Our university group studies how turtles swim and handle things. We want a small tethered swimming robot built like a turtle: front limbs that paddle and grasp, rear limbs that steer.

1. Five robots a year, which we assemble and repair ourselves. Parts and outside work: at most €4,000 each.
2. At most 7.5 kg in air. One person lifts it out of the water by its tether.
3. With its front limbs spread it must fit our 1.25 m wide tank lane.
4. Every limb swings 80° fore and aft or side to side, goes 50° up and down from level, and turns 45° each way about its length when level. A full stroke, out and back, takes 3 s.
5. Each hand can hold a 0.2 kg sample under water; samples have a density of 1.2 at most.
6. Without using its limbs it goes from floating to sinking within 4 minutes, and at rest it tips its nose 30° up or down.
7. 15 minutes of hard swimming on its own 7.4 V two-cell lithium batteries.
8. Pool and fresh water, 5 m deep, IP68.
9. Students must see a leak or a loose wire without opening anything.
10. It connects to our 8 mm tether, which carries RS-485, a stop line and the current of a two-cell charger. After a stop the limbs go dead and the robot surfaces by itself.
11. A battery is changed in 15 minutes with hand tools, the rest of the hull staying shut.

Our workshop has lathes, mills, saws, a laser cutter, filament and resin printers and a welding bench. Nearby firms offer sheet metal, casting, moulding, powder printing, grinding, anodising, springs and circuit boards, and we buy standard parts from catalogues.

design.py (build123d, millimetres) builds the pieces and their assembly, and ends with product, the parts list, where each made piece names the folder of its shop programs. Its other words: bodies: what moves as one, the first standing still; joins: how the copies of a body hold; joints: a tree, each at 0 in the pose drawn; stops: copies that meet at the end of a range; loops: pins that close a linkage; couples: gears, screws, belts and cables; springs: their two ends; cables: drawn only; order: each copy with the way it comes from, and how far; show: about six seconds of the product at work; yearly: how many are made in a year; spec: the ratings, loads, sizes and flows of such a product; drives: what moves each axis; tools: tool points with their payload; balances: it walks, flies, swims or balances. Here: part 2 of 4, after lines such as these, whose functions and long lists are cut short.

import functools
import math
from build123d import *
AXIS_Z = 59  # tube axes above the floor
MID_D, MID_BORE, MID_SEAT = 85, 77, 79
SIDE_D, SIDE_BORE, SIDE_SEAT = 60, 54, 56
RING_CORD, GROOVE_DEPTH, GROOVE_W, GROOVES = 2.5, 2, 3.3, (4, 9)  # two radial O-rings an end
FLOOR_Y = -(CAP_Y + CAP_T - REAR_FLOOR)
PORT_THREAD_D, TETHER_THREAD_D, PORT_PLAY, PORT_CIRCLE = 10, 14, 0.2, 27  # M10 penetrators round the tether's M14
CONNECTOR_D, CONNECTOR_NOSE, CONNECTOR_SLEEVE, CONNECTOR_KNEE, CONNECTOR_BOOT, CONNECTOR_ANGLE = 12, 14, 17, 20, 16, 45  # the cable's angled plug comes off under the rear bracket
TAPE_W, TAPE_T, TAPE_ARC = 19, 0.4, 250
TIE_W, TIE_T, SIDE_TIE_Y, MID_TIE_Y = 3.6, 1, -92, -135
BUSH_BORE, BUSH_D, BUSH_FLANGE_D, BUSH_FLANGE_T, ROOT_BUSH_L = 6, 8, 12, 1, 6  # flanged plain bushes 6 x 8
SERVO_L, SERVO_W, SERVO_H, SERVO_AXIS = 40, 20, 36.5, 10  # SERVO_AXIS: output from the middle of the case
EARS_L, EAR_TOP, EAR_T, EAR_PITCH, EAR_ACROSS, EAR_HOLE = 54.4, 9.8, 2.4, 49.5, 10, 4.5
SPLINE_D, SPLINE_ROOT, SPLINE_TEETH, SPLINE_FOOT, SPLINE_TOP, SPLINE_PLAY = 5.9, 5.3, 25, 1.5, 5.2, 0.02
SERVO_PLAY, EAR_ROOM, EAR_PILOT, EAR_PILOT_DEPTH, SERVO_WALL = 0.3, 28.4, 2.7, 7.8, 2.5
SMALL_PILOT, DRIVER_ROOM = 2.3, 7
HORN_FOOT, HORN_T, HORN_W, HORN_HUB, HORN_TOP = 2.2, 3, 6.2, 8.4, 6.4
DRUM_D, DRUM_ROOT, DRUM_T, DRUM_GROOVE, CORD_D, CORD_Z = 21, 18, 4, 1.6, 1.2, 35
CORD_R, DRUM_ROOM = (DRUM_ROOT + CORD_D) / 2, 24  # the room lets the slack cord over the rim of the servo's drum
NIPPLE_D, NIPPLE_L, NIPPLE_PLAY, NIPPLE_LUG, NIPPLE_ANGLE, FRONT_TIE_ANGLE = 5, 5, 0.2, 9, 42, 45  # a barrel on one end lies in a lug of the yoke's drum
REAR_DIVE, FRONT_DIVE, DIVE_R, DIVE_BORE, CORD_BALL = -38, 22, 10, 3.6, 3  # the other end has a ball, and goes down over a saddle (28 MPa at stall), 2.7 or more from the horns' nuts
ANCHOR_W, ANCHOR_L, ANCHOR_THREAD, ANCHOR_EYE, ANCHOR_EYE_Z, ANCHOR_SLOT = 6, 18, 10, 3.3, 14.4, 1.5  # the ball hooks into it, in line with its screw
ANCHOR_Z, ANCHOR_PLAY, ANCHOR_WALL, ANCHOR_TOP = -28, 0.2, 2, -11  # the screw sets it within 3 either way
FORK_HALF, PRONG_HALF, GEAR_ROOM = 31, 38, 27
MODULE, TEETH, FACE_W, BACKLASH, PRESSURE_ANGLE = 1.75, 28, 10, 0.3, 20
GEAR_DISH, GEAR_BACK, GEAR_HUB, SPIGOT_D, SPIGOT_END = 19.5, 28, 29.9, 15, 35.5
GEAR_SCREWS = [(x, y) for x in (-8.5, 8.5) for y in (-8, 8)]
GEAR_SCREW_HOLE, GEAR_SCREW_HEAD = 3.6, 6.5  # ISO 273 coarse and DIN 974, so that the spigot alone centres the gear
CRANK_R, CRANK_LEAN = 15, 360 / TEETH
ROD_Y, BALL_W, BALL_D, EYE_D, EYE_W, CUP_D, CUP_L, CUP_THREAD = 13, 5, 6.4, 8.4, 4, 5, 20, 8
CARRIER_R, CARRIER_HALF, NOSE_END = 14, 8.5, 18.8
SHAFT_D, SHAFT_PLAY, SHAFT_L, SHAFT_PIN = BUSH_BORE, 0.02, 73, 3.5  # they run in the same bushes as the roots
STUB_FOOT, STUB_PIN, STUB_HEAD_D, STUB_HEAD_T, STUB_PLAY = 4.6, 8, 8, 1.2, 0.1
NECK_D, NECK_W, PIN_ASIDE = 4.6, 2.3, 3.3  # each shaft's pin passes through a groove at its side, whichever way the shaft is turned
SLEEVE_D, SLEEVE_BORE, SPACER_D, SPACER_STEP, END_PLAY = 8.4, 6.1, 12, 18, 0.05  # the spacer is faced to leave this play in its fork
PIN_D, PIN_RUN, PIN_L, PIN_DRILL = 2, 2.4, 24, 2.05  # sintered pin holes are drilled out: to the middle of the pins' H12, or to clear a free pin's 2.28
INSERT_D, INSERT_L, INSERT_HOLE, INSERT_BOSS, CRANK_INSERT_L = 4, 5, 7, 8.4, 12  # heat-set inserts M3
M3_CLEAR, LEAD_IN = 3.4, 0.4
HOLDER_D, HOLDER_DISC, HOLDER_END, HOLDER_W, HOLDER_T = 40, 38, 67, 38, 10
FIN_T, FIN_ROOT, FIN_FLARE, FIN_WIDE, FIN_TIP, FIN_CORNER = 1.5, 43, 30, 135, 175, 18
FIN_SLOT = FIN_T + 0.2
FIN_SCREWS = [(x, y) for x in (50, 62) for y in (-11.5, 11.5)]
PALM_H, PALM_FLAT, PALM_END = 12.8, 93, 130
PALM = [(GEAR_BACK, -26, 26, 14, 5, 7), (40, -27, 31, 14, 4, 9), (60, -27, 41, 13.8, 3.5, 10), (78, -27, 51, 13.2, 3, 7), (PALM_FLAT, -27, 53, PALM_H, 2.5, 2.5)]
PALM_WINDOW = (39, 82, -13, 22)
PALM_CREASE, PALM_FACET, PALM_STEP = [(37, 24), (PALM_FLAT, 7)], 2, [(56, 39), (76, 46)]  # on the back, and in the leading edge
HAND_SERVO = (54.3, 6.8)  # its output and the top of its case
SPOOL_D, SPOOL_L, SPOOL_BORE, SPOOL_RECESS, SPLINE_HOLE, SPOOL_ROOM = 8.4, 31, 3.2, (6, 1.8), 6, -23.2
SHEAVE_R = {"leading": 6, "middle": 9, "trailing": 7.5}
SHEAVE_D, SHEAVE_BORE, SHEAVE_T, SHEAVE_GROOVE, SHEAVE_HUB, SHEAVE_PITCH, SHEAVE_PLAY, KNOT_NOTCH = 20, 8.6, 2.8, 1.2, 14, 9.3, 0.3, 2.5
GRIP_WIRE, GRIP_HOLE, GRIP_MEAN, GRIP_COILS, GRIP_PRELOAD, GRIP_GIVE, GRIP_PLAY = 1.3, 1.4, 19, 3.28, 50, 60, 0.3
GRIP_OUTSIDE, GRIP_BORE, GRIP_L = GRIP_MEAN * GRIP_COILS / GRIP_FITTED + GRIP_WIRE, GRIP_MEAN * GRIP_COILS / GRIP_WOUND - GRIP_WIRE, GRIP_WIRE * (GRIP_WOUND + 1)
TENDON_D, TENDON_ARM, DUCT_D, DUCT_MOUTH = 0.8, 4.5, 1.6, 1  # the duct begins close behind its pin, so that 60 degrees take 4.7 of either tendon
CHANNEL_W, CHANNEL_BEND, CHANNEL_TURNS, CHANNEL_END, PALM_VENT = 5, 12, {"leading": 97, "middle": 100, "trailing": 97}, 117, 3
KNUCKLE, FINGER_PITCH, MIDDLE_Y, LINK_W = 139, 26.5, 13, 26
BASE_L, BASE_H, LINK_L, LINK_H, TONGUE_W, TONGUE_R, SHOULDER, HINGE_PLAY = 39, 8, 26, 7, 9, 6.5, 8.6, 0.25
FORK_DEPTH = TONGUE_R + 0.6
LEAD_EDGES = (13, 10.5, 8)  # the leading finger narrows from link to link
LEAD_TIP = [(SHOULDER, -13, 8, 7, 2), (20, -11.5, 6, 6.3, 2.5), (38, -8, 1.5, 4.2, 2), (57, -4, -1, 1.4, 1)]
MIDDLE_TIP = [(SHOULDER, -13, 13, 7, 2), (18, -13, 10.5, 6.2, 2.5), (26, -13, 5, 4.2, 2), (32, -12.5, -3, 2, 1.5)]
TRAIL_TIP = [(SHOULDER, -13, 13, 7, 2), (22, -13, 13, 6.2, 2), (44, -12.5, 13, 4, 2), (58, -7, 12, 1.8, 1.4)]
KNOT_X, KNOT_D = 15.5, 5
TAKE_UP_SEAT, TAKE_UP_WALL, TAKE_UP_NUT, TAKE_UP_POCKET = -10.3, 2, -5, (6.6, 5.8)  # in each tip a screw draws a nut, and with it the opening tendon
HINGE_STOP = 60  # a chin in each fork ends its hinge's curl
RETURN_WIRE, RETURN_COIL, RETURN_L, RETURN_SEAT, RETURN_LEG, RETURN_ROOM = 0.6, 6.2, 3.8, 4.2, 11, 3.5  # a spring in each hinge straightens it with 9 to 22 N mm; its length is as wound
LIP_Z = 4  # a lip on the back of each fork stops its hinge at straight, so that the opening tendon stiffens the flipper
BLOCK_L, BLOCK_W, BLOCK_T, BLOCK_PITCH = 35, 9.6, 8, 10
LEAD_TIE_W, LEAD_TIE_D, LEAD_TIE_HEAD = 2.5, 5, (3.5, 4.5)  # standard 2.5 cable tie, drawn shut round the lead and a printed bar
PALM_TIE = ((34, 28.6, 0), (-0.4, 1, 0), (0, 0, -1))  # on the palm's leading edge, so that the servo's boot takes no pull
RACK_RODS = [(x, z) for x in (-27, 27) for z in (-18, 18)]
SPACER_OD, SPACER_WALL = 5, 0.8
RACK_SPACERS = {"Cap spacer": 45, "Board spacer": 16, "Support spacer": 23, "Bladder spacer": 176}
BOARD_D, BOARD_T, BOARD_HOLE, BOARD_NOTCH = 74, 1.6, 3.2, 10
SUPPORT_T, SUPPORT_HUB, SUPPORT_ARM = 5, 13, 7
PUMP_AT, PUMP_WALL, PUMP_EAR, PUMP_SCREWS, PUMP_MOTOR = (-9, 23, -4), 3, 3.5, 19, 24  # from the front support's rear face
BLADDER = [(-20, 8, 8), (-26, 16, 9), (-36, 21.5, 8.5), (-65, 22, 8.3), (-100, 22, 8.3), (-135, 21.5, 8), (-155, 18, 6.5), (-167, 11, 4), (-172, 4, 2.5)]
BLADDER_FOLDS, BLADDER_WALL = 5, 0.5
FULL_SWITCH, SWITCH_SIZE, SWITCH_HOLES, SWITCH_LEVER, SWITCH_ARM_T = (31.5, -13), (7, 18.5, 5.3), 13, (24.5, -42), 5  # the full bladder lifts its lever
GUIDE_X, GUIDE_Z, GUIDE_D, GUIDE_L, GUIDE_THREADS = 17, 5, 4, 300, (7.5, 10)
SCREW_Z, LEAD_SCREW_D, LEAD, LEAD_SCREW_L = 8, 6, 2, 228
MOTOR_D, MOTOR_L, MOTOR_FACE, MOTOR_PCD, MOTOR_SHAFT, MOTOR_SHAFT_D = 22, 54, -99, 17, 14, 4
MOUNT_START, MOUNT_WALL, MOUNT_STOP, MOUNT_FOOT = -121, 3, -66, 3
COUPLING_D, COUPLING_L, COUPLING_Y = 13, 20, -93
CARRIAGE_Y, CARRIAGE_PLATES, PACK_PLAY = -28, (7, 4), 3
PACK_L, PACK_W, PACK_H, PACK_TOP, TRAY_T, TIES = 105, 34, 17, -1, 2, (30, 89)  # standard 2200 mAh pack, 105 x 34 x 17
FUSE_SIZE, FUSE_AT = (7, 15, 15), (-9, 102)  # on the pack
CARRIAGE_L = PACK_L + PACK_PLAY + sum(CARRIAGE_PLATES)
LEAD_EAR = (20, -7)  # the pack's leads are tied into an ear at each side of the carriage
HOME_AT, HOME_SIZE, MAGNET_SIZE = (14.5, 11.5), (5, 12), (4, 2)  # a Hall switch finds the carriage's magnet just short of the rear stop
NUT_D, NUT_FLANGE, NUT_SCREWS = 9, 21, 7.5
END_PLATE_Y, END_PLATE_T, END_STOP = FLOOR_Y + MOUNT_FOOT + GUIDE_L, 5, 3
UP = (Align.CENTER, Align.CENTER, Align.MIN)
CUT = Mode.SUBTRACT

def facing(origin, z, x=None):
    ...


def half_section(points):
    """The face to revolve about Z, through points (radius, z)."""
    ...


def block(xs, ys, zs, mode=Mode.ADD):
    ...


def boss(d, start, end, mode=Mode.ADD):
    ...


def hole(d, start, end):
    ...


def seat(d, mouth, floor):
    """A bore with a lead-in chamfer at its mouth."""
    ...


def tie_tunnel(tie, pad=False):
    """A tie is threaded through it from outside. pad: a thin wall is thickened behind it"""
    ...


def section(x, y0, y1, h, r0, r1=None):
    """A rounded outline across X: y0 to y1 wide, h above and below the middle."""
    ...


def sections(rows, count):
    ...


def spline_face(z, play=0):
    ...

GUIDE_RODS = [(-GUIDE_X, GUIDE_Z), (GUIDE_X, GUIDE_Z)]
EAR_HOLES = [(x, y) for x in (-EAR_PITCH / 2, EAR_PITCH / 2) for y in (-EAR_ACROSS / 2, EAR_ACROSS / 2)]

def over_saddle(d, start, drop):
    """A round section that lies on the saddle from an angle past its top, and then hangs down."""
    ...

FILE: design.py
# ================================================================ wrist
@functools.cache
def bevel_wheel(first_gap):
    """A straight mitre gear about Z with its apex at the origin; involute flanks on the back cone."""
    pitch_r = MODULE * TEETH / 2
    cone = pitch_r * math.sqrt(2)
    toe, alpha = 1 - FACE_W / cone, math.radians(PRESSURE_ANGLE)
    base = cone * math.cos(alpha)

    def flank(height, side, scale):
        pressure = math.acos(min(base / (cone + height), 1))
        angle = (math.pi * MODULE + BACKLASH) / 4 / cone - (math.tan(alpha) - alpha) + math.tan(pressure) - pressure
        out = ((cone + height) * math.cos(angle) - cone) / math.sqrt(2)
        return Vector(pitch_r + out, side * (cone + height) * math.sin(angle), pitch_r - out) * scale

    def gap(scale):
        left, right = ([flank(h * MODULE, side, scale) for h in (-1.25, 0, 1.3)] for side in (-1, 1))
        return Wire([Edge.make_three_point_arc(*left), Edge.make_line(left[2], right[2]), Edge.make_three_point_arc(*right[::-1]), Edge.make_line(right[0], left[0])])

    tip = (pitch_r + MODULE / math.sqrt(2), pitch_r - MODULE / math.sqrt(2))
    blank = [(0, GEAR_DISH), (2 * pitch_r * toe - GEAR_DISH, GEAR_DISH), (tip[0] * toe, tip[1] * toe), tip, (2 * pitch_r - GEAR_BACK, GEAR_BACK), (0, GEAR_BACK)]
    cutter = Solid.make_loft([gap(toe - 0.03), gap(1.03)], ruled=True)
    with BuildPart() as part:
        revolve(half_section(blank), Axis.Z)
        add([cutter.rotate(Axis.Z, (k + first_gap) * 360 / TEETH) for k in range(TEETH)], mode=CUT)
    return part.part


def make_side_gear():
    foot = ROD_Y + BALL_W / 2
    with BuildPart() as part:
        add(bevel_wheel(0.5))
        boss(SPACER_D, (0, 0, GEAR_BACK), (0, 0, GEAR_HUB))
        boss(SLEEVE_D, (0, 0, CARRIER_HALF + END_PLAY), (0, 0, GEAR_DISH))
        boss(INSERT_BOSS, (CRANK_R, 0, foot), (CRANK_R, 0, GEAR_DISH + 2))
        hole(INSERT_D, (CRANK_R, 0, foot), (CRANK_R, 0, GEAR_BACK))
        hole(SLEEVE_BORE, (0, 0, GEAR_HUB), (0, 0, CARRIER_HALF))
        seat(BUSH_D, (0, 0, GEAR_HUB), (0, 0, GEAR_HUB - ROOT_BUSH_L))  # its bush's flange takes the teeth's thrust
    return part.part


def make_output_gear():
    with BuildPart() as part:
        add(bevel_wheel(0))
        boss(SPIGOT_D, (0, 0, GEAR_BACK), (0, 0, SPIGOT_END))
        chamfer(part.edges().group_by(Axis.Z)[-1], LEAD_IN)
        seat(BUSH_D, (0, 0, SPIGOT_END), (0, 0, GEAR_DISH))  # a flanged bush at each end
        hole(BUSH_FLANGE_D + 0.5, (0, 0, GEAR_DISH), (0, 0, GEAR_DISH + BUSH_FLANGE_T))
        for x, y in GEAR_SCREWS:
            hole(GEAR_SCREW_HOLE, (x, y, GEAR_DISH), (x, y, GEAR_BACK))
            hole(GEAR_SCREW_HEAD, (x, y, GEAR_DISH), (x, y, GEAR_DISH + 3))
    return part.part


def make_carrier():
    x, z = -CRANK_R * math.sin(math.radians(CRANK_LEAN)), CRANK_R * math.cos(math.radians(CRANK_LEAN))
    ear = ROD_Y - BALL_W / 2
    with BuildPart() as part:
        with BuildSketch(Plane.XZ) as outline:
            Circle(CARRIER_R)
            Polygon((0, -11), (NOSE_END, -8), (NOSE_END, 8), (0, 11), align=None)
            fillet([v for v in outline.vertices() if v.X > 1], 2)
        extrude(amount=CARRIER_HALF, both=True)
        chamfer([e for f in part.faces().filter_by(Axis.Y) for e in f.edges()], 0.8)
        boss(INSERT_BOSS, (x, -ear, z), (x, ear, z))
        boss(BUSH_FLANGE_D - 1, (NOSE_END, 0, 0), (GEAR_DISH - STUB_PLAY, 0, 0))
        hole(BUSH_D, (0, -CARRIER_HALF, 0), (0, CARRIER_HALF, 0))
        hole(INSERT_D, (x, -ear, z), (x, ear, z))  # the crank takes its push rod on either side
        for s in (-1, 1):  # a flanged bush at each face
            hole(BUSH_FLANGE_D + 0.5, (0, s * CARRIER_HALF, 0), (0, s * (CARRIER_HALF - BUSH_FLANGE_T), 0))
        seat(SHAFT_D, (GEAR_DISH - STUB_PLAY, 0, 0), (0, 0, 0))
        hole(PIN_D, (STUB_PIN, PIN_ASIDE, -CARRIER_R), (STUB_PIN, PIN_ASIDE, CARRIER_R))
    return part.part


def neck(z):
    """The groove for a shaft's pin, as part of its outline."""
    r = (SHAFT_D - SHAFT_PLAY) / 2
    return [(r, z - NECK_W / 2), (NECK_D / 2, z - NECK_W / 2), (NECK_D / 2, z + NECK_W / 2), (r, z + NECK_W / 2)]


def make_cross_shaft():
    """It is pushed in flush with its prong."""
    r = (SHAFT_D - SHAFT_PLAY) / 2
    with BuildPart() as part:
        revolve(half_section([(0, 0), (r - LEAD_IN, 0), (r, LEAD_IN), *neck(SHAFT_L - SHAFT_PIN), (r, SHAFT_L - LEAD_IN), (r - LEAD_IN, SHAFT_L), (0, SHAFT_L)]), Axis.Z)
    return part.part


STUB_HEAD = SPIGOT_END + BUSH_FLANGE_T + END_PLAY


def make_twist_shaft():
    """z is the distance from the wrist's centre"""
    r, head = (SHAFT_D - SHAFT_PLAY) / 2, STUB_HEAD_D / 2
    with BuildPart() as part:
        revolve(half_section([(0, STUB_FOOT), (r - LEAD_IN, STUB_FOOT), (r, STUB_FOOT + LEAD_IN), *neck(STUB_PIN), (r, STUB_HEAD), (head, STUB_HEAD),
                              (head, STUB_HEAD + STUB_HEAD_T), (0, STUB_HEAD + STUB_HEAD_T)]), Axis.Z)
    return part.part


SPACER_L = FORK_HALF - CARRIER_HALF - END_PLAY


def make_wrist_spacer():
    with BuildPart() as part:
        Cylinder(SLEEVE_D / 2, SPACER_L, align=UP)
        boss(SPACER_D, (0, 0, SPACER_STEP - CARRIER_HALF), (0, 0, SPACER_L))
        Hole(SLEEVE_BORE / 2)
    return part.part


def gear_socket():
    """Takes the output gear's spigot. Its floor lies close behind the shaft's head, and pushes the shaft home to its pin."""
    seat(SPIGOT_D + 0.3, (GEAR_BACK, 0, 0), (STUB_HEAD + 0.4, 0, 0))
    hole(STUB_HEAD_D + 0.6, (GEAR_BACK, 0, 0), (STUB_HEAD + STUB_HEAD_T + 0.2, 0, 0))


# ================================================================ fin
def make_fin_holder():
    with BuildPart() as part:
        with BuildSketch():
            with Locations(((HOLDER_DISC - 4 + HOLDER_END) / 2, 0)):
                RectangleRounded(HOLDER_END - HOLDER_DISC + 4, HOLDER_W, 2)
        extrude(amount=HOLDER_T / 2, both=True)
        chamfer([e for f in part.faces().filter_by(Axis.Z) for e in f.edges()], 0.8)
        add(facing((0, 0, 0), (1, 0, 0)) * Solid.revolve(half_section(
            [(0, GEAR_BACK), (HOLDER_D / 2, GEAR_BACK), (HOLDER_D / 2, HOLDER_DISC - 1), (HOLDER_D / 2 - 1, HOLDER_DISC), (0, HOLDER_DISC)]), 360, Axis.Z))
        block((FIN_ROOT, HOLDER_END), (-HOLDER_W, HOLDER_W), (-FIN_SLOT / 2, FIN_SLOT / 2), CUT)
        gear_socket()
        for y, z in GEAR_SCREWS:
            hole(M3_CLEAR, (GEAR_BACK, y, z), (HOLDER_DISC, y, z))
        with Locations(*FIN_SCREWS):
            Hole(M3_CLEAR / 2)
    return part.part


def fin_corners():
    """x, y and radius of each corner."""
    wide = HOLDER_W / 2 + (FIN_WIDE - FIN_ROOT) * math.tan(math.radians(FIN_FLARE))
    side = [(FIN_ROOT, HOLDER_W / 2, 1), (FIN_WIDE, wide, FIN_CORNER), (FIN_TIP, wide / 2, 2 * FIN_CORNER)]
    return [(x, -y, r) for x, y, r in side] + side[::-1]


def make_fin():
    with BuildPart() as part:
        with BuildSketch() as outline:
            Polygon(*[(x, y) for x, y, r in fin_corners()], align=None)
            for x, y, r in fin_corners():
                fillet(outline.vertices().sort_by_distance((x, y))[0], r)
            with Locations(*FIN_SCREWS):
                Circle(M3_CLEAR / 2, mode=CUT)
        extrude(amount=FIN_T)
    return part.part


# ================================================================ hand
FINGERS_Y = {"leading": MIDDLE_Y + FINGER_PITCH, "middle": MIDDLE_Y, "trailing": MIDDLE_Y - FINGER_PITCH}


def tongue(x, y, to):
    """A hinge tongue round the pin at x, reaching to the link's body. A groove leads the tendons round it into their ducts."""
    way = math.copysign(1, to - x)
    with BuildSketch(Plane.XZ.offset(-y)) as cheek:
        with Locations((x, 0)):
            Circle(TONGUE_R)
        with Locations(((x + to) / 2, 0)):
            Rectangle(abs(to - x), 2 * TONGUE_R)
    with BuildSketch(Plane.XZ.offset(-y)) as groove:
        with Locations((x + way * (DUCT_MOUTH - TONGUE_R), 0)):
            Rectangle(2 * TONGUE_R, 3 * TONGUE_R)
        with Locations((x + way * TONGUE_R, 0)):
            SlotCenterToCenter(2 * TONGUE_R, 2 * TENDON_ARM - TENDON_D, mode=CUT)
    with BuildPart() as part:
        extrude(cheek.sketch, amount=TONGUE_W / 2, both=True)
        extrude(groove.sketch, amount=DUCT_D / 2 + 0.1, both=True, mode=CUT)
        hole(PIN_RUN, (x, y - TONGUE_W, 0), (x, y + TONGUE_W, 0))
    return part.part


FORK_W = TONGUE_W + 2 * HINGE_PLAY
RETURN_Y = (FORK_W + RETURN_SEAT) / 2  # a return spring's middle, beside its tongue


def spring_pocket(x0, x1, y):
    block((x0, x1), (y - RETURN_SEAT / 2, y + RETURN_SEAT / 2), (-RETURN_ROOM, RETURN_ROOM), CUT)


def leg_pockets(x, shoulder, y=0, sides=(-1, 1)):
    """In the shoulder behind the tongue at x, for the return spring's leg; the fork has its spring on one side or the other."""
    for s in sides:
        spring_pocket(shoulder, x + math.copysign(RETURN_LEG + 0.3, shoulder - x), y + s * RETURN_Y)


def fork(x, way, h):
    """The slot for the neighbour's tongue with its chins, the return spring's pocket in one prong, and the pin's holes."""
    block((x - way * FORK_DEPTH, x + way * 2 * BASE_H), (-FORK_W / 2, FORK_W / 2), (-2 * BASE_H, 2 * BASE_H), CUT)
    stop = math.radians(HINGE_STOP)
    flank = [((TONGUE_R + z * math.cos(stop)) / math.sin(stop), z) for z in (-4.8, -h)]  # the tongue's, at the stop
    with BuildSketch(Plane.XZ) as chin:
        Polygon(*[(x - way * back, z) for back, z in [(FORK_DEPTH, -2.5), *flank, (FORK_DEPTH, -h)]][::-way], align=None)
    extrude(chin.sketch, amount=FORK_W / 2, both=True)
    extrude(chin.sketch, amount=DUCT_D / 2 + 0.2, both=True, mode=CUT)
    spring_pocket(x - way * (RETURN_LEG + 0.3), x + way * 2 * BASE_H, -RETURN_Y)
    block((x + way * 4, x + way * 2 * BASE_H), (-FORK_W / 2, FORK_W / 2 - 2 * RETURN_Y), (-2 * BASE_H, 0), CUT)  # its leg swings here
    hole(PIN_D, (x, -LINK_W, 0), (x, LINK_W, 0))


def lip(x, reach, h):
    """The outline of a fork's stop, in a side view: from the pin at x to the neighbour's shoulder."""
    corners = [(x, 0), (x + math.copysign(h - 1, reach), 0), (x + reach, LIP_Z), (x + reach, h), (x, h)]
    Polygon(*corners[::1 if reach > 0 else -1], align=None)


def ducts(x0, x1, y=0):
    for s in (-1, 1):
        hole(DUCT_D, (x0, y, s * (TENDON_ARM + 0.05)), (x1, y, s * (TENDON_ARM + 0.05)))


def threading_eyes(x, h):
    for s in (-1, 1):
        hole(KNOT_D, (x, 0, s * (TENDON_ARM - 1.2)), (x, 0, s * (h + 1)))


def sheave_z(finger):
    """Along the spool."""
    return SHEAVE_PLAY + list(SHEAVE_R).index(finger) * SHEAVE_PITCH


def channel(finger):
    """The corners of the way that a finger's tendons take through the palm, from the window to the knuckle."""
    y = HAND_SERVO[1] - SPLINE_FOOT - sheave_z(finger) - SHEAVE_T / 2
    return [(PALM_WINDOW[1], y), (CHANNEL_TURNS[finger], y), (CHANNEL_END, FINGERS_Y[finger]), (PALM_END - 4, FINGERS_Y[finger])]


def make_palm():
    """x from the wrist's centre, +y toward the leading edge, the window on -z."""
    sx, top = HAND_SERVO
    mid, half = sx + SERVO_AXIS, SERVO_W / 2 + SERVO_PLAY
    x0, x1, y0, y1 = PALM_WINDOW
    leading = PALM[-1][2]
    tongues = [tongue(KNUCKLE, y, PALM_END) for y in FINGERS_Y.values()]
    with BuildPart() as facet:
        near, far = (Vector(*at, h) for at, h in zip(PALM_CREASE, (PALM[1][3], PALM_H)))
        with Locations(Plane(origin=near, x_dir=far - near, z_dir=(far - near).cross(Vector(0, 1, 0))).location * Rot(-PALM_FACET, 0, 0)):
            Box(4 * PALM_END, PALM_END, PALM_H, align=UP)
        block((PALM_FLAT, 4 * PALM_END), (-2 * PALM_END, 2 * PALM_END), (-PALM_END, PALM_END), CUT)
    with BuildPart() as part:
        loft(sections(PALM, 8))
        extrude(section(*PALM[-1]), amount=PALM_END - PALM_FLAT, dir=(1, 0, 0))
        chamfer(part.faces().sort_by(Axis.X)[-1].edges(), 1.5)
        add(facet.part, mode=CUT)
        with BuildSketch():
            Polygon(*PALM_STEP, (PALM_STEP[1][0], leading), (PALM_STEP[0][0], leading), align=None)
        extrude(amount=2 * PALM_H, both=True, mode=CUT)
        block((sx, x1), (SPOOL_ROOM, top + 0.5), (-half, half), CUT)
        hole(2 * half, (sx, SPOOL_ROOM, 0), (sx, top + 0.5, 0))  # this wall keeps the tendons in their grooves
        seat(SPOOL_D + 0.3, (sx, SPOOL_ROOM, 0), (sx, top - SPLINE_FOOT - SPOOL_L - 0.3, 0))  # the spool's far end runs here
        block((mid - SERVO_L / 2 - SERVO_PLAY, mid + SERVO_L / 2 + SERVO_PLAY), (top, 2 * leading), (-half, half), CUT)
        block((mid - EAR_ROOM, mid + EAR_ROOM), (top + EAR_TOP, 2 * leading), (-half, half), CUT)
        with BuildSketch(Plane.XY.offset(-half)):
            with Locations(((x0 + x1) / 2, (y0 + y1) / 2)):
                RectangleRounded(x1 - x0, y1 - y0, 2)
        extrude(amount=-PALM_H, mode=CUT)
        block((sx - half / 2, sx), (y0, top + 0.5), (-half, 0), CUT)  # that wall ends blunt in the window
        for dx, z in EAR_HOLES:
            hole(EAR_PILOT, (mid + dx, top + EAR_TOP, z), (mid + dx, top + EAR_TOP - EAR_PILOT_DEPTH, z))
        add(tongues)
        for finger, y in FINGERS_Y.items():  # a tendon pushed in at the knuckle comes out at the window; the air leaves above it
            with BuildSketch():
                with BuildLine():
                    FilletPolyline(*channel(finger), radius=CHANNEL_BEND)
                trace(line_width=CHANNEL_W)
            extrude(amount=half, both=True, mode=CUT)
            ducts(PALM_END - 4, KNUCKLE - DUCT_MOUTH, y)
            hole(PALM_VENT, (PALM_END - 4, y, half - PALM_VENT / 2 - 0.1), (PALM_END, y, half - PALM_VENT / 2 - 0.1))
            leg_pockets(KNUCKLE, PALM_END, y)
        gear_socket()
        for y, z in GEAR_SCREWS:
            hole(INSERT_D, (GEAR_BACK, y, z), (GEAR_BACK + INSERT_L + 1, y, z))
        tie_tunnel(PALM_TIE)
    return part.part


def make_base_link():
    with BuildPart() as part:
        with BuildSketch(Plane.XZ):
            with Locations((BASE_L / 2, 0)):
                SlotCenterToCenter(BASE_L, 2 * BASE_H)
            lip(0, PALM_END - KNUCKLE, BASE_H)
            lip(BASE_L, SHOULDER, BASE_H)
        extrude(amount=LINK_W / 2, both=True)
        fillet([e for f in part.faces().filter_by(Axis.Y) for e in f.edges()], 1.2)
        fork(0, -1, BASE_H)
        fork(BASE_L, 1, BASE_H)
        ducts(0, BASE_L)
        threading_eyes(BASE_L / 2, BASE_H)
    return part.part


def short_link(lead0, lead1):
    """The origin is its pin; lead0 and lead1: its leading edge at both ends."""
    hinge = tongue(0, 0, SHOULDER)
    with BuildPart() as part:
        with BuildSketch(Plane.XZ):
            with Locations((LINK_L, 0)):
                Circle(LINK_H)
            with Locations(((SHOULDER + LINK_L) / 2, 0)):
                Rectangle(LINK_L - SHOULDER, 2 * LINK_H)
            lip(LINK_L, SHOULDER, LINK_H)
        extrude(amount=LINK_W / 2, both=True)
        if lead1 < lead0:
            with BuildSketch():
                Polygon((SHOULDER, lead0), (LINK_L + SHOULDER, lead1), (LINK_L + SHOULDER, LINK_W), (SHOULDER, LINK_W), align=None)
            extrude(amount=2 * LINK_H, both=True, mode=CUT)
        sides = [f for f in part.faces().filter_by(GeomType.PLANE) if abs(f.normal_at().Y) > 0.9]
        fillet([e for f in sides for e in f.edges() if e.center().X > SHOULDER + 0.1], 1.2)
        add(hinge)
        fork(LINK_L, 1, LINK_H)
        leg_pockets(0, SHOULDER, sides=(-1, 1) if lead0 == LINK_W / 2 else (-1,))
        ducts(DUCT_MOUTH, LINK_L)
        threading_eyes((SHOULDER + LINK_L - TONGUE_R) / 2 - 0.3, LINK_H)
    return part.part


def make_finger_link():
    return short_link(LINK_W / 2, LINK_W / 2)


def make_right_second_leading_link():
    return short_link(*LEAD_EDGES[:2])


def make_right_third_leading_link():
    return short_link(*LEAD_EDGES[1:])


def lip_below(right):
    """The left hand is turned over, and still closes downward."""
    with BuildPart() as part:
        add(mirror(right, Plane.XY, mode=Mode.PRIVATE))
    return part.part


def make_left_second_leading_link():
    return lip_below(make_right_second_leading_link())


def make_left_third_leading_link():
    return lip_below(make_right_third_leading_link())


def finger_tip(rows):
    """The closing tendon's knot lies in one mouth of the eye. The opening tendon goes down the other, past the nut, and is looped round the screw."""
    hinge, (wide, high) = tongue(0, 0, SHOULDER), TAKE_UP_POCKET
    with BuildPart() as part:
        loft(sections(rows, 6))
        add(hinge)
        leg_pockets(0, SHOULDER, sides=(-1, 1) if rows[0][2] == LINK_W / 2 else (-1,))
        ducts(DUCT_MOUTH, KNOT_X)
        hole(KNOT_D, (KNOT_X, 0, -LINK_H), (KNOT_X, 0, LINK_H))
        block((KNOT_X - wide / 2, KNOT_X + wide / 2), (TAKE_UP_SEAT + TAKE_UP_WALL, LINK_W), (-high / 2, high / 2), CUT)
        hole(M3_CLEAR, (KNOT_X, TAKE_UP_SEAT, 0), (KNOT_X, 0, 0))
        hole(6.2, (KNOT_X, -LINK_W, 0), (KNOT_X, TAKE_UP_SEAT, 0))
    return part.part


def make_leading_tip():
    return finger_tip(LEAD_TIP)


def make_middle_tip():
    return finger_tip(MIDDLE_TIP)


def make_trailing_tip():
    return finger_tip(TRAIL_TIP)


def make_grip_block():
    with BuildPart() as part:
        with BuildSketch():
            RectangleRounded(BLOCK_L, BLOCK_W, 0.6)
        extrude(amount=BLOCK_T)
    return part.part


# Heights of a wound grip spring's legs on its sheave; the lower one slides in its slot as the coils grow
GRIP_LEGS = (SHEAVE_PITCH - GRIP_PLAY - GRIP_L + GRIP_WIRE / 2, SHEAVE_PITCH - GRIP_PLAY - GRIP_WIRE / 2)

def make_tendon_spool():
    """A shaft on the servo's spline, with a hole for each grip spring's driving leg"""
    (recess, deep), r = SPOOL_RECESS, SPOOL_D / 2
    with BuildPart() as part:
        revolve(half_section([(SPLINE_ROOT / 2, 0), (r, 0), (r, SPOOL_L - LEAD_IN), (r - LEAD_IN, SPOOL_L), (recess / 2, SPOOL_L), (recess / 2, SPOOL_L - deep),
                              (SPOOL_BORE / 2, SPOOL_L - deep), (SPOOL_BORE / 2, SPLINE_HOLE), (SPLINE_ROOT / 2, SPLINE_HOLE)]), Axis.Z)
        extrude(spline_face(0, SPLINE_PLAY), amount=DRUM_T, dir=(0, 0, 1), mode=CUT)
        for finger in SHEAVE_R:
            hole(GRIP_HOLE, (0, 0, sheave_z(finger) + GRIP_LEGS[1]), (r, 0, sheave_z(finger) + GRIP_LEGS[1]))
    return part.part


def sheave(finger):
    """A finger's two tendons are one line, whose middle knot lies in the notch of the rim. The spring's driving leg swings in a gap of the hub,
    and opens the finger rigidly by bearing on the gap's end"""
    r, root, bore, low = SHEAVE_D / 2, SHEAVE_R[finger] - TENDON_D / 2, SHEAVE_BORE / 2, (SHEAVE_T - SHEAVE_GROOVE) / 2
    with BuildPart() as part:
        revolve(half_section([(bore, 0), (r, 0), (r, low), (root, low), (root, low + SHEAVE_GROOVE), (r, low + SHEAVE_GROOVE), (r, SHEAVE_T),
                              (SHEAVE_HUB / 2, SHEAVE_T), (SHEAVE_HUB / 2, SHEAVE_PITCH - 0.05), (bore, SHEAVE_PITCH - 0.05)]), Axis.Z)
        block((-KNOT_NOTCH / 2, KNOT_NOTCH / 2), (root - 0.4, r), (0, SHEAVE_T), CUT)
        block((-r, 0), (-GRIP_WIRE / 2 - 0.05, GRIP_WIRE / 2 + 0.05), (SHEAVE_T, SHEAVE_PITCH), CUT)
        half = math.radians(GRIP_GIVE / 2)
        apex = -GRIP_WIRE / 2 / math.sin(half)
        with BuildSketch(Plane.XY.offset(GRIP_LEGS[1] - GRIP_WIRE)):
            Polygon((apex, 0), *((r, s * (r - apex) * math.tan(half)) for s in (-1, 1)), align=None)
        extrude(amount=2 * GRIP_WIRE, mode=CUT)
    return part.part


def make_leading_sheave():
    return sheave("leading")


def make_middle_sheave():
    return sheave("middle")


def make_trailing_sheave():
    return sheave("trailing")


# ================================================================ middle rack
def rack_spacer(length):
    with BuildPart() as part:
        Cylinder(SPACER_OD / 2, length, align=UP)
        Hole(SPACER_OD / 2 - SPACER_WALL)
    return part.part


def make_cap_spacer():
    return rack_spacer(RACK_SPACERS["Cap spacer"])


def make_board_spacer():
    return rack_spacer(RACK_SPACERS["Board spacer"])


def make_support_spacer():
    return rack_spacer(RACK_SPACERS["Support spacer"])


def make_bladder_spacer():
    return rack_spacer(RACK_SPACERS["Bladder spacer"])


def round_board():
    """A flat at one side lets the leads pass along the tube."""
    with BuildPart() as part:
        with BuildSketch():
            Circle(BOARD_D / 2)
            with Locations((0, -BOARD_D / 2)):
                Rectangle(BOARD_D, BOARD_NOTCH, mode=CUT)
            with Locations(*RACK_RODS):
                Circle(BOARD_HOLE / 2, mode=CUT)
        extrude(amount=BOARD_T)
    return part.part


def make_power_board():
    return round_board()


def make_control_board():
    return round_board()


def support_cross():
    """Four arms that pass the rack's rods and centre it in the tube."""
    reach = MID_BORE / 2 - 0.5
    with BuildSketch(Plane.XZ) as outline:
        Circle(SUPPORT_HUB)
        for x, z in RACK_RODS[:2]:
            SlotOverall(2 * reach, SUPPORT_ARM, rotation=math.degrees(math.atan2(z, x)))
        with Locations(*RACK_RODS):
            Circle(4.5)
        fillet([v for v in outline.vertices() if abs(math.hypot(v.X, v.Y) - SUPPORT_HUB) < 0.01 and abs(v.Y) > 8], 8)
        with Locations(*RACK_RODS):
            Circle(M3_CLEAR / 2, mode=CUT)
    return outline.sketch


def make_rear_support():
    with BuildPart() as part:
        extrude(support_cross(), amount=SUPPORT_T, dir=(0, 1, 0))
    return part.part


def make_front_support():
    x, y, z = PUMP_AT
    with BuildPart() as part:
        extrude(support_cross(), amount=SUPPORT_T, dir=(0, 1, 0))
        with BuildSketch(Plane.YZ.offset(x - PUMP_WALL)) as wall:  # carries the pump
            Polygon((1, -8), (y - 6, z - PUMP_SCREWS - 4.5), (y + 6, z - PUMP_SCREWS - 4.5), (y + 16, z - 8), (y + 16, z + 8), (y + 6, z + PUMP_SCREWS + 4.5),
                    (y - 6, z + PUMP_SCREWS + 4.5), (1, 8), align=None)
            fillet([v for v in wall.vertices() if v.X > 2], 3)
        extrude(amount=PUMP_WALL)
        seat(PUMP_MOTOR + 0.6, (x - PUMP_WALL, y, z), (x, y, z))
        for s in (-1, 1):
            hole(M3_CLEAR, (x - PUMP_WALL, y, z + s * PUMP_SCREWS), (x, y, z + s * PUMP_SCREWS))
        hole(M3_CLEAR, (0, 0, 0), (0, SUPPORT_T, 0))
        (sx, sy), (wide, long, high) = FULL_SWITCH, SWITCH_SIZE
        with BuildSketch(Plane.XY.offset(-high / 2)):  # carries the bladder's switch
            Polygon((8, SUPPORT_T), (8, 0), (sx - 2 * wide, 0), (sx - wide / 2, sy - long / 2 - 1), (sx + wide / 2, sy - long / 2 - 1), (sx + wide / 2, SUPPORT_T), align=None)
        extrude(amount=-SWITCH_ARM_T)
        for s in (-1, 1):
            hole(M3_CLEAR, (sx, sy + s * SWITCH_HOLES / 2, 0), (sx, sy + s * SWITCH_HOLES / 2, -high - SWITCH_ARM_T))
    return part.part


# ================================================================ trim units
GUIDE_BORE, GUIDE_BOSS, GUIDE_LAND, STUD_HOLE, TOMMY_HOLE, TOMMY_AT = GUIDE_D + 0.3, 8, 8, M3_CLEAR, 1.5, 10


def make_motor_mount():
    """y as in the hull; its two sleeves are the carriage's rear stop. They are open at the side between a drilled foot and a drilled land."""
    front = MOTOR_FACE + MOUNT_WALL
    with BuildPart() as part:
        boss(MOTOR_D + 4.5, (0, MOUNT_START, SCREW_Z), (0, front, SCREW_Z))
        block((-GUIDE_X, GUIDE_X), (MOUNT_START, front), (GUIDE_Z - 2.5, GUIDE_Z + 2.5))
        (hx, hz), (home_d, home_l) = HOME_AT, HOME_SIZE
        boss(GUIDE_BOSS, (hx, MOUNT_STOP - home_l, hz), (hx, MOUNT_STOP - 0.5, hz))
        for x, z in GUIDE_RODS:
            ys = FLOOR_Y + MOUNT_FOOT, MOUNT_STOP - GUIDE_LAND
            boss(GUIDE_BOSS, (x, FLOOR_Y, z), (x, MOUNT_STOP, z))
            seat(GUIDE_BORE, (x, MOUNT_STOP, z), (x, ys[1], z))
            hole(GUIDE_D + 1, *((x, y, z) for y in ys))
            block((x, 2 * x), ys, (z - GUIDE_D / 2, z + GUIDE_D / 2), CUT)
            hole(STUD_HOLE, (x, FLOOR_Y, z), (x, ys[0], z))
        hole(home_d + 0.2, (hx, MOUNT_STOP - home_l, hz), (hx, MOUNT_STOP, hz))
        seat(MOTOR_D + 0.3, (0, MOUNT_START, SCREW_Z), (0, MOTOR_FACE, SCREW_Z))
        hole(12.2, (0, MOTOR_FACE, SCREW_Z), (0, front, SCREW_Z))
        for s in (-1, 1):
            hole(2.8, (0, MOTOR_FACE, SCREW_Z + s * MOTOR_PCD / 2), (0, front, SCREW_Z + s * MOTOR_PCD / 2))
    return part.part


def make_guide_rod():
    rear, front = GUIDE_THREADS
    with BuildPart() as part:
        revolve(half_section([(0, -rear), (1.1, -rear), (1.5, 0.4 - rear), (1.5, 0), (GUIDE_D / 2, 0), (GUIDE_D / 2, GUIDE_L), (1.5, GUIDE_L),
                              (1.5, GUIDE_L + front - 0.4), (1.1, GUIDE_L + front), (0, GUIDE_L + front)]), Axis.Z)
        hole(TOMMY_HOLE, (-GUIDE_D, 0, GUIDE_L - TOMMY_AT), (GUIDE_D, 0, GUIDE_L - TOMMY_AT))  # for the bar that screws it into its cap
    return part.part


COUPLING_SCREWS = (4.5, 15.5)


def make_coupling():
    with BuildPart() as part:
        Cylinder(COUPLING_D / 2, COUPLING_L, align=UP)
        chamfer(part.edges().filter_by(GeomType.CIRCLE), LEAD_IN)
        Hole(MOTOR_SHAFT_D / 2)
        hole(LEAD_SCREW_D, (0, 0, COUPLING_L / 2), (0, 0, COUPLING_L))
        for z in COUPLING_SCREWS:
            hole(3, (0, 0, z), (COUPLING_D, 0, z))
    return part.part


def make_carriage():
    """Two end plates on the guide rods, and a tray for the pack between them."""
    floor, (rear, front), (hx, hz) = PACK_TOP - PACK_H, CARRIAGE_PLATES, HOME_AT
    with BuildPart() as part:
        for y, thickness in ((0, rear), (CARRIAGE_L - front, front)):
            with BuildSketch(Plane.XZ.offset(-y)) as plate:
                Polygon((-13, floor - TRAY_T), (13, floor - TRAY_T), (GUIDE_X + 4.5, GUIDE_Z - 4), (GUIDE_X + 4.5, GUIDE_Z + 5), (7, SCREW_Z + 8), (-7, SCREW_Z + 8),
                        (-GUIDE_X - 4.5, GUIDE_Z + 5), (-GUIDE_X - 4.5, GUIDE_Z - 4), align=None)
                fillet([v for v in plate.vertices() if v.Y > floor], 3)
            extrude(amount=-thickness)
        block((-13, 13), (0, CARRIAGE_L), (floor - TRAY_T, floor))
        block((-10, 10), (CARRIAGE_L - front, CARRIAGE_L), (floor + 4, PACK_TOP + 1), CUT)  # the pack's leads leave its end here
        boss(MAGNET_SIZE[0] + 3, (hx, 0, hz), (hx, rear, hz))
        hole(MAGNET_SIZE[0] + 0.2, (hx, 0, hz), (hx, MAGNET_SIZE[1], hz))
        for x, z in GUIDE_RODS:
            seat(GUIDE_BORE, (x, 0, z), (x, rear, z))
            seat(GUIDE_BORE, (x, CARRIAGE_L, z), (x, CARRIAGE_L - front, z))
        seat(NUT_D + 0.2, (0, 0, SCREW_Z), (0, rear, SCREW_Z))
        hole(LEAD_SCREW_D + 1.5, (0, CARRIAGE_L - front, SCREW_Z), (0, CARRIAGE_L, SCREW_Z))
        for s in (-1, 1):
            hole(SMALL_PILOT, (s * NUT_SCREWS, 0, SCREW_Z), (s * NUT_SCREWS, rear, SCREW_Z))
            ear = [(s * LEAD_EAR[0], y, LEAD_EAR[1]) for y in (0, rear)]
            boss(7, *ear)
            hole(M3_CLEAR, *ear)
    return part.part


def make_end_plate():
    """Carries the lead screw's bush; its two bosses are the carriage's front stop"""
    with BuildPart() as part:
        boss(SIDE_BORE - 2, (0, 0, 0), (0, END_PLATE_T, 0))
        chamfer(part.edges().filter_by(GeomType.CIRCLE), 1)
        for x, z in GUIDE_RODS:
            boss(GUIDE_BOSS, (x, -END_STOP, z), (x, 0, z))
            seat(GUIDE_D + 0.6, (x, -END_STOP, z), (x, 0, z))
            hole(STUD_HOLE, (x, 0, z), (x, END_PLATE_T, z))
        seat(BUSH_D, (0, 0, SCREW_Z), (0, END_PLATE_T, SCREW_Z))
        hole(18, (0, 0, -11), (0, END_PLATE_T, -11))
    return part.part


# ================================================================ bought parts
def revolved(outline, socket=None):
    """socket: across flats, top and depth of a hexagon socket."""
    with BuildPart() as part:
        revolve(half_section(outline), Axis.Z)
        if socket:
            with BuildSketch(Plane.XY.offset(socket[1])):
                RegularPolygon(socket[0] / 2, 6, major_radius=False)
            extrude(amount=-socket[2], mode=CUT)
    return part.part


def shank(d, length):
    return [(0, -length), (0.38 * d, -length), (d / 2, 0.12 * d - length), (d / 2, 0)]


def make_cap_screw(d, length):
    head = {2.5: 4.5, 3: 5.5}[d] / 2
    return revolved(shank(d, length) + [(head, 0), (head, 0.9 * d), (head - 0.25, d), (0, d)], (d - 0.5, d, 0.55 * d))


def make_button_screw(d, length):
    head, height = 0.95 * d, 0.55 * d
    return revolved(shank(d, length) + [(head, 0), (head, 0.15 * height), (0.8 * head, 0.6 * height), (0.42 * head, height), (0, height)], ({3: 2, 4: 2.5}[d], height, d / 3))


def make_tapping_screw(d, length):
    head, height = {2.9: (2.75, 2.4), 3.5: (3.3, 2.9)}[d]
    with BuildPart() as part:
        revolve(half_section([(0, -length), (0.1 * d, -length), (d / 2, 0.8 * d - length), (d / 2, 0), (head, 0), (head, 0.58 * height), (0.66 * head, height), (0, height)]), Axis.Z)
        block((-0.5 * d, 0.5 * d), (-0.35, 0.35), (height / 2, height), CUT)
        block((-0.35, 0.35), (-0.5 * d, 0.5 * d), (height / 2, height), CUT)
    return part.part


def make_set_screw(d, length):
    return revolved(shank(d, length) + [(0, 0)], (d / 2, 0, 0.39 * length))


def make_threaded_rod(length):
    return revolved(shank(3, length) + [(0, 0)])


def make_nut(flats, height, d, collar=0):
    with BuildPart() as part:
        with BuildSketch():
            RegularPolygon(flats / 2, 6, major_radius=False)
        extrude(amount=height)
        if collar:
            Cylinder(0.45 * flats, height + collar, align=UP)
        Hole(d / 2)
    return part.part


def make_ring(bore, outside, z0, z1):
    return revolved([(bore / 2, z0), (outside / 2, z0), (outside / 2, z1), (bore / 2, z1)])


def make_o_ring(bore):
    with BuildPart() as part:
        Torus((bore + RING_CORD) / 2, RING_CORD / 2)
    return part.part


def make_spring_pin(length):
    return revolved([(0.7, -length / 2), (0.85, -length / 2), (PIN_DRILL / 2, 0.4 - length / 2), (PIN_DRILL / 2, length / 2 - 0.4),
                     (0.85, length / 2), (0.7, length / 2)])


def make_return_spring():
    r, y = RETURN_COIL / 2, (RETURN_L - RETURN_WIRE) / 2 - 0.05
    with BuildPart() as part:
        boss(RETURN_COIL + RETURN_WIRE + 0.04, (0, -RETURN_L / 2, 0), (0, RETURN_L / 2, 0))
        hole(RETURN_COIL - RETURN_WIRE - 0.04, (0, -RETURN_L / 2, 0), (0, RETURN_L / 2, 0))
        for s in (-1, 1):
            boss(RETURN_WIRE, (0, s * y, r), (s * RETURN_LEG, s * y, r))
    return part.part


def grip_leg_tips(hand):
    """The held leg's and the driving leg's, on the sheave; hand: 1 for a right-hand coil."""
    return Vector(-SPOOL_D / 2 - 0.5, 0, GRIP_LEGS[0] + 0.02), Vector(SPOOL_BORE / 2 + 0.5, 0, GRIP_LEGS[1] - 0.02).rotate(Axis.Z, -hand * GRIP_GIVE / 2)


def make_grip_spring(hand):
    with BuildPart() as part:
        add(make_ring(GRIP_BORE, GRIP_OUTSIDE, GRIP_LEGS[0] - GRIP_WIRE / 2, GRIP_LEGS[1] + GRIP_WIRE / 2))
        for tip in grip_leg_tips(hand):
            boss(GRIP_WIRE, tip, Vector(tip.X, tip.Y).normalized() * (GRIP_BORE + GRIP_WIRE) / 2 + (0, 0, tip.Z))
    return part.part


def make_servo_case():
    """The origin is where the output leaves the case; the case lies toward -x and -z."""
    with BuildPart() as part:
        with BuildSketch():
            with Locations((-SERVO_AXIS, 0)):
                RectangleRounded(SERVO_L, SERVO_W, 1.2)
        extrude(amount=-SERVO_H)
        with BuildSketch(Plane.XY.offset(-EAR_TOP)):
            with Locations((-SERVO_AXIS, 0)):
                Rectangle(EARS_L, SERVO_W - 1)
                with GridLocations(EAR_PITCH, EAR_ACROSS, 2, 2):
                    Circle(EAR_HOLE / 2, mode=CUT)
        extrude(amount=-EAR_T)
        Cylinder(6.5, 1.2, align=UP)
        hole(7.6, (0, 0, -2), (0, 0, 2))
        boss(4.5, (SERVO_L / 2 - SERVO_AXIS, 0, 4 - SERVO_H), (SERVO_L / 2 - SERVO_AXIS + 3, 0, 4 - SERVO_H))  # the lead's boot
    return part.part


def make_servo_output():
    with BuildPart() as part:
        boss(7.5, (0, 0, -2), (0, 0, SPLINE_FOOT))
        extrude(spline_face(SPLINE_FOOT), amount=SPLINE_TOP - SPLINE_FOOT, dir=(0, 0, 1))
        hole(3, (0, 0, -1), (0, 0, SPLINE_TOP))
    return part.part


def make_servo_horn():
    with BuildPart() as part:
        with BuildSketch(Plane.XY.offset(HORN_FOOT)):
            with Locations((CRANK_R / 2, 0)):
                SlotCenterToCenter(CRANK_R, HORN_W)
        extrude(amount=HORN_T)
        boss(HORN_HUB, (0, 0, SPLINE_FOOT), (0, 0, HORN_TOP))
        extrude(spline_face(SPLINE_FOOT, SPLINE_PLAY), amount=SPLINE_TOP - SPLINE_FOOT + 0.1, dir=(0, 0, 1), mode=CUT)
        hole(3.2, (0, 0, 0), (0, 0, HORN_TOP))
        hole(3, (CRANK_R, 0, 0), (CRANK_R, 0, HORN_TOP))
    return part.part


def make_link_cup():
    with BuildPart() as part:
        Cylinder(EYE_D / 2, EYE_W)
        block((0, 7), (-CUP_D / 2 + 0.3, CUP_D / 2 - 0.3), (-EYE_W / 2 + 0.2, EYE_W / 2 - 0.2))
        boss(CUP_D, (6, 0, 0), (CUP_L, 0, 0))
        Sphere(BALL_D / 2 + 0.03, mode=CUT)
        hole(3, (CUP_L, 0, 0), (CUP_L - CUP_THREAD - 2, 0, 0))
    return part.part


def make_link_ball():
    with BuildPart() as part:
        Sphere(BALL_D / 2)
        Box(BALL_D * 2, BALL_D * 2, BALL_W, mode=Mode.INTERSECT)
        Hole(1.5)
    return part.part


def make_cord(distance):
    with BuildPart() as part:
        with BuildSketch():
            with Locations((distance / 2, 0)):
                SlotCenterToCenter(distance, 2 * CORD_R + CORD_D)
                SlotCenterToCenter(distance, 2 * CORD_R - CORD_D, mode=CUT)
        extrude(amount=CORD_D / 2, both=True)
        fillet([e for f in part.faces().filter_by(Axis.Z) for e in f.edges()], 0.45 * CORD_D)
    return part.part


def make_cord_end():
    """From where it parts from the loop, over the saddle, to its ball in the anchor's eye."""
    drop = CORD_Z - DIVE_R - ANCHOR_Z - ANCHOR_EYE_Z - (ANCHOR_EYE - CORD_BALL) / 2
    with BuildPart() as part:
        add(over_saddle(CORD_D, 25, drop))
        with Locations((DIVE_R, 0, -drop)):
            Sphere(CORD_BALL / 2)
    return part.part


def make_cord_nipple():
    with BuildPart() as part:
        Cylinder(NIPPLE_D / 2, NIPPLE_L)
        with Locations((-CORD_R, 0, 0)):
            Torus(CORD_R, CORD_D / 2 + 0.03, mode=CUT)
    return part.part


PORT_THREAD, HOSE_NUT_D, HOSE_NUT_L, HOSE_BORE = 13, 6, 5, 2


def make_port_fitting(top_d, top, bore, hose_nut=0, d=PORT_THREAD_D):
    """A bulkhead fitting with an O-ring under its hexagon."""
    with BuildPart() as part:
        with BuildSketch():
            RegularPolygon(d / 2 + 2, 6, major_radius=False)
        extrude(amount=5)
        boss(top_d, (0, 0, 0), (0, 0, top))
        chamfer(part.edges().group_by(Axis.Z)[-1], 0.8)
        boss(d, (0, 0, 0), (0, 0, hose_nut - PORT_THREAD))
        if hose_nut:
            boss(HOSE_NUT_D, (0, 0, 0), (0, 0, -PORT_THREAD))
        if bore:
            Hole(bore / 2)
    return part.part


CONNECTOR_END = Vector(0, 0, CONNECTOR_KNEE) + Vector(0, 0, CONNECTOR_BOOT).rotate(Axis.Y, CONNECTOR_ANGLE)


def make_side_plug():
    """z = 0 lies on the cap."""
    knee = Vector(0, 0, CONNECTOR_KNEE)
    with BuildPart() as part:
        boss(CONNECTOR_SLEEVE, (0, 0, CONNECTOR_NOSE - 8), (0, 0, CONNECTOR_NOSE + 3))
        chamfer(part.edges().filter_by(GeomType.CIRCLE), 0.8)
        with BuildLine() as path:
            FilletPolyline((0, 0, CONNECTOR_NOSE), knee, CONNECTOR_END, radius=CONNECTOR_D / 2 + 1)
        with BuildSketch(Plane.XY.offset(CONNECTOR_NOSE)):
            Circle(CONNECTOR_D / 2 - 1)
        sweep(path=path.line)
        hole(CONNECTOR_D, (0, 0, 0), (0, 0, CONNECTOR_NOSE))
    return part.part


def make_bladder_bag():
    def outline(y, over, under, wall):
        points = []
        for k in range(10 * BLADDER_FOLDS):
            angle, swell = 2 * math.pi * k / (10 * BLADDER_FOLDS), (over - under) / 2
            r, slope = under + swell * (1 + math.cos(BLADDER_FOLDS * angle)), -swell * BLADDER_FOLDS * math.sin(BLADDER_FOLDS * angle)
            out, along = Vector(math.sin(angle), 0, math.cos(angle)), Vector(math.cos(angle), 0, -math.sin(angle))
            points.append(out * r - (out * r - along * slope).normalized() * wall + (0, y + wall * (y == BLADDER[-1][0]), 0))
        return Face(Wire([Edge.make_spline(points, periodic=True)]))
    with BuildPart() as part:
        loft([outline(*row, 0) for row in BLADDER])
        loft([outline(*row, BLADDER_WALL) for row in BLADDER], mode=CUT)
    return part.part


def make_full_switch():
    (x, y), (wide, long, high) = FULL_SWITCH, SWITCH_SIZE
    with BuildPart() as part:
        with BuildSketch():
            with Locations((x, y)):
                RectangleRounded(wide, long, 1)
                with Locations((0, -SWITCH_HOLES / 2), (0, SWITCH_HOLES / 2)):
                    Circle(1.65, mode=CUT)
        extrude(amount=high / 2, both=True)
        with BuildSketch():
            (tip_x, tip_y), root = SWITCH_LEVER, x - wide / 2
            Polygon((root + 0.3, y + 5), (root - 0.3, y + 5), (tip_x, tip_y), (tip_x + 0.3, tip_y), (root, y + 4), (root + 0.3, y + 4), align=None)
        extrude(amount=2, both=True)
    return part.part


def make_bladder_neck():
    with BuildPart() as part:
        boss(19, (0, BLADDER[0][0], 0), (0, -6, 0))
        hole(14, (0, BLADDER[0][0], 0), (0, -6, 0))
    return part.part


def make_bladder_cap():
    with BuildPart() as part:
        boss(22, (0, -6, 0), (0, 0, 0))
        boss(HOSE_NUT_D - 0.4, (0, -3, 0), (0, -3, 15))
        hole(HOSE_BORE, (0, -3, 4), (0, -3, 15))
        hole(HOSE_BORE, (0, -6, 5), (0, -3, 5))
        hole(3, (0, 0, 0), (0, -5.5, 0))
    return part.part


def make_pump():
    """z = 0 lies on its wall; the motor points to -z, the two hose fittings to +y."""
    with BuildPart() as part:
        with BuildSketch():
            SlotCenterToCenter(2 * PUMP_SCREWS, 8, rotation=90)
            with Locations((0, -PUMP_SCREWS), (0, PUMP_SCREWS)):
                Circle(1.6, mode=CUT)
        extrude(amount=PUMP_EAR)
        boss(29, (0, 0, 0), (0, 0, 15))
        chamfer(part.edges().group_by(Axis.Z)[-1], 2)
        boss(PUMP_MOTOR, (0, 0, 0), (0, 0, -32))
        for x in (-8, 8):
            boss(HOSE_NUT_D, (x, 0, 9), (x, 17, 9))
            hole(HOSE_BORE, (x, 0, 9), (x, 17, 9))
        hole(HOSE_BORE, (-8, 0, 9), (8, 0, 9))
    return part.part


def make_trim_motor():
    with BuildPart() as part:
        boss(MOTOR_D, (0, 0, 0), (0, 0, -MOTOR_L))
        boss(12, (0, 0, 0), (0, 0, 2))
        hole(4.1, (0, 0, -3), (0, 0, 2))
        for s in (-1, 1):
            hole(2.5, (s * MOTOR_PCD / 2, 0, 0), (s * MOTOR_PCD / 2, 0, -4))
    return part.part


def make_motor_shaft():
    with BuildPart() as part:
        boss(MOTOR_SHAFT_D - 0.02, (0, 0, -3), (0, 0, MOTOR_SHAFT))
        block((1.5, 3), (-3, 3), (MOTOR_SHAFT - 8, MOTOR_SHAFT), CUT)
    return part.part


def make_lead_screw():
    with BuildPart() as part:
        Cylinder(LEAD_SCREW_D / 2 - 0.02, LEAD_SCREW_L, align=UP)
        chamfer(part.edges().filter_by(GeomType.CIRCLE), LEAD_IN)
        block((2.5, 4), (-3, 3), (0, 9), CUT)
    return part.part


def make_lead_nut():
    with BuildPart() as part:
        with BuildSketch():
            SlotOverall(NUT_FLANGE, 11)
            with Locations((-NUT_SCREWS, 0), (NUT_SCREWS, 0)):
                Circle(1.6, mode=CUT)
        extrude(amount=3)
        boss(NUT_D, (0, 0, 0), (0, 0, 0.5 - CARRIAGE_PLATES[0]))
        Hole(LEAD_SCREW_D / 2)
    return part.part


def make_bush(length):
    """z = 0 lies under its flange."""
    bore, r, end = BUSH_BORE / 2, BUSH_D / 2, BUSH_FLANGE_T - length
    return revolved([(bore, end), (r - 0.3, end), (r, end + 0.5), (r, 0), (BUSH_FLANGE_D / 2, 0), (BUSH_FLANGE_D / 2, BUSH_FLANGE_T), (bore, BUSH_FLANGE_T)])


def make_pack_fuse():
    with BuildPart() as part:
        Box(*FUSE_SIZE, align=UP)
        fillet(part.edges().group_by(Axis.Z)[-1], 1.5)
    return part.part


def make_pack():
    with BuildPart() as part:
        Box(PACK_W, PACK_L, PACK_H)
        fillet(part.edges().filter_by(Axis.Y), 3)
    return part.part


def make_pack_tie():
    floor = PACK_TOP - PACK_H
    with BuildPart() as part:
        with BuildSketch(Plane.XZ) as loop:
            corners = [(-13, floor - TRAY_T), (13, floor - TRAY_T), (PACK_W / 2, floor + 1), (PACK_W / 2, PACK_TOP), (-PACK_W / 2, PACK_TOP), (-PACK_W / 2, floor + 1)]
            Polygon(*corners, align=None)
            offset(amount=TIE_T)
            Polygon(*corners, align=None, mode=CUT)
        extrude(amount=TIE_W / 2, both=True)
    return part.part


def make_tube_tie(d, tail):
    """Its head and its tail point to +x."""
    with BuildPart() as part:
        add(make_ring(d, d + 2 * TIE_T, -TIE_W / 2, TIE_W / 2))
        block((d / 2, d / 2 + 4), (-2.5, 2.5), (-3, 3))
        block((d / 2, d / 2 + tail), (-TIE_T / 2, TIE_T / 2), (-TIE_W / 2, TIE_W / 2))
    return part.part


def make_lead_tie():
    """Its head lies on +x, and its tail is cut off flush."""
    r, (high, wide) = LEAD_TIE_D / 2, LEAD_TIE_HEAD
    with BuildPart() as part:
        add(make_ring(LEAD_TIE_D, LEAD_TIE_D + 2 * TIE_T, -LEAD_TIE_W / 2, LEAD_TIE_W / 2))
        block((r, r + high), (-wide / 2, wide / 2), (-wide / 2, wide / 2))
    return part.part


def make_disc(d, length):
    return revolved([(0, 0), (d / 2 - 0.15, 0), (d / 2, 0.2), (d / 2, length - 0.2), (d / 2 - 0.15, length), (0, length)])


def make_tape():
    with BuildPart() as part:
        revolve(half_section([(SIDE_D / 2, 0), (SIDE_D / 2 + TAPE_T, 0), (SIDE_D / 2 + TAPE_T, TAPE_W), (SIDE_D / 2, TAPE_W)]), Axis.Z, TAPE_ARC)
    return part.part


# ================================================================ where each copy lies, what it moves with, and how it goes in
HULL = Pos(0, 0, AXIS_Z)
X, Y, Z = (1, 0, 0), (0, 1, 0), (0, 0, 1)
PLACES, BODIES = {}, {"hull": []}
JOINS, JOINTS, LOOPS, COUPLES, STOPS, SPRINGS, DRIVES, TOOLS, CABLES, GROUPS, LOCKED, TETHER_SCREWS = ([] for _ in range(12))


def point(frame, *at):
    return [round(v, 4) for v in (frame * Pos(*at)).position]


def way(frame, along, sign=1):
    return [round(v, 6) for v in ((frame * Pos(*along)).position - frame.position).normalized() * sign]


def fit(piece, place, body="hull"):
    PLACES.setdefault(piece, []).append(place)
    BODIES.setdefault(body, []).append(f"{piece}-{len(PLACES[piece])}")
    return BODIES[body][-1]


def put(copies, frame=None, along=Z, travel=20, sign=1):
    step = {"put": [copies] if isinstance(copies, str) else list(copies)}
    return step | {"from": way(frame, along, sign), "travel": travel} if frame else step


def group(name, steps):
    GROUPS.append({"group": name, "steps": steps})
    return "@" + name


def fasten(piece, places, body="hull", travel=20):
    """Like copies that each go in along their own -z."""
    return put([fit(piece, at, body) for at in places], places[0], Z, travel)


def locked(holder, step):
    """The step's screws are set with thread lock, each in the nearest copy of holder."""
    LOCKED.extend((screw, holder) for screw in step["put"])
    return step


def nearest(piece, copy):
    name, count = copy.rsplit("-", 1)
    distances = [(at.position - PLACES[name][int(count) - 1].position).length for at in PLACES[piece]]
    return f"{piece}-{distances.index(min(distances)) + 1}"


def inserts(host, places, body="hull", piece="Insert M3"):
    step = fasten(piece, places, body, CRANK_INSERT_L + 1)
    JOINS.extend([copy, host, "press"] for copy in step["put"])  # pressed in hot, where their knurl holds them
    return step


def bush(place, housing, body="hull"):
    step = fasten("Pivot bush", [place], body, ROOT_BUSH_L)
    JOINS.append([step["put"][0], housing, "press"])
    return step


def spring_pin(length, place, host, body, travel=30):
    pin = fit(f"Spring pin 2x{length}", place, body)
    JOINS.append([pin, host, "press"])
    return put(pin, place, Z, travel)


def hinge(name, on, moves, frame, axis, limits=None, **more):
    JOINTS.append({"name": name, "type": "hinge", "on": on, "moves": moves, "at": point(frame, 0, 0, 0), "axis": way(frame, axis), **more}
                  | ({"range": [round(v, 2) for v in limits]} if limits else {}))


def cable(d, finish, *stations):
    """stations: (body, point), or a bare point of the hull; the cable runs smoothly through them."""
    spots = [s if isinstance(s[0], str) else ("hull", point(HULL, *s)) for s in stations]
    at = [Vector(s[1]) for s in spots]
    legs = [(b - a).normalized() for a, b in zip(at, at[1:])]
    ways = [legs[0], *(a + b for a, b in zip(legs, legs[1:])), legs[-1]]
    CABLES.append({"d": d, "finish": finish, "through": [[s[0], s[1], s[2] if len(s) > 2 else [round(v, 4) for v in w.normalized()]] for s, w in zip(spots, ways)]})
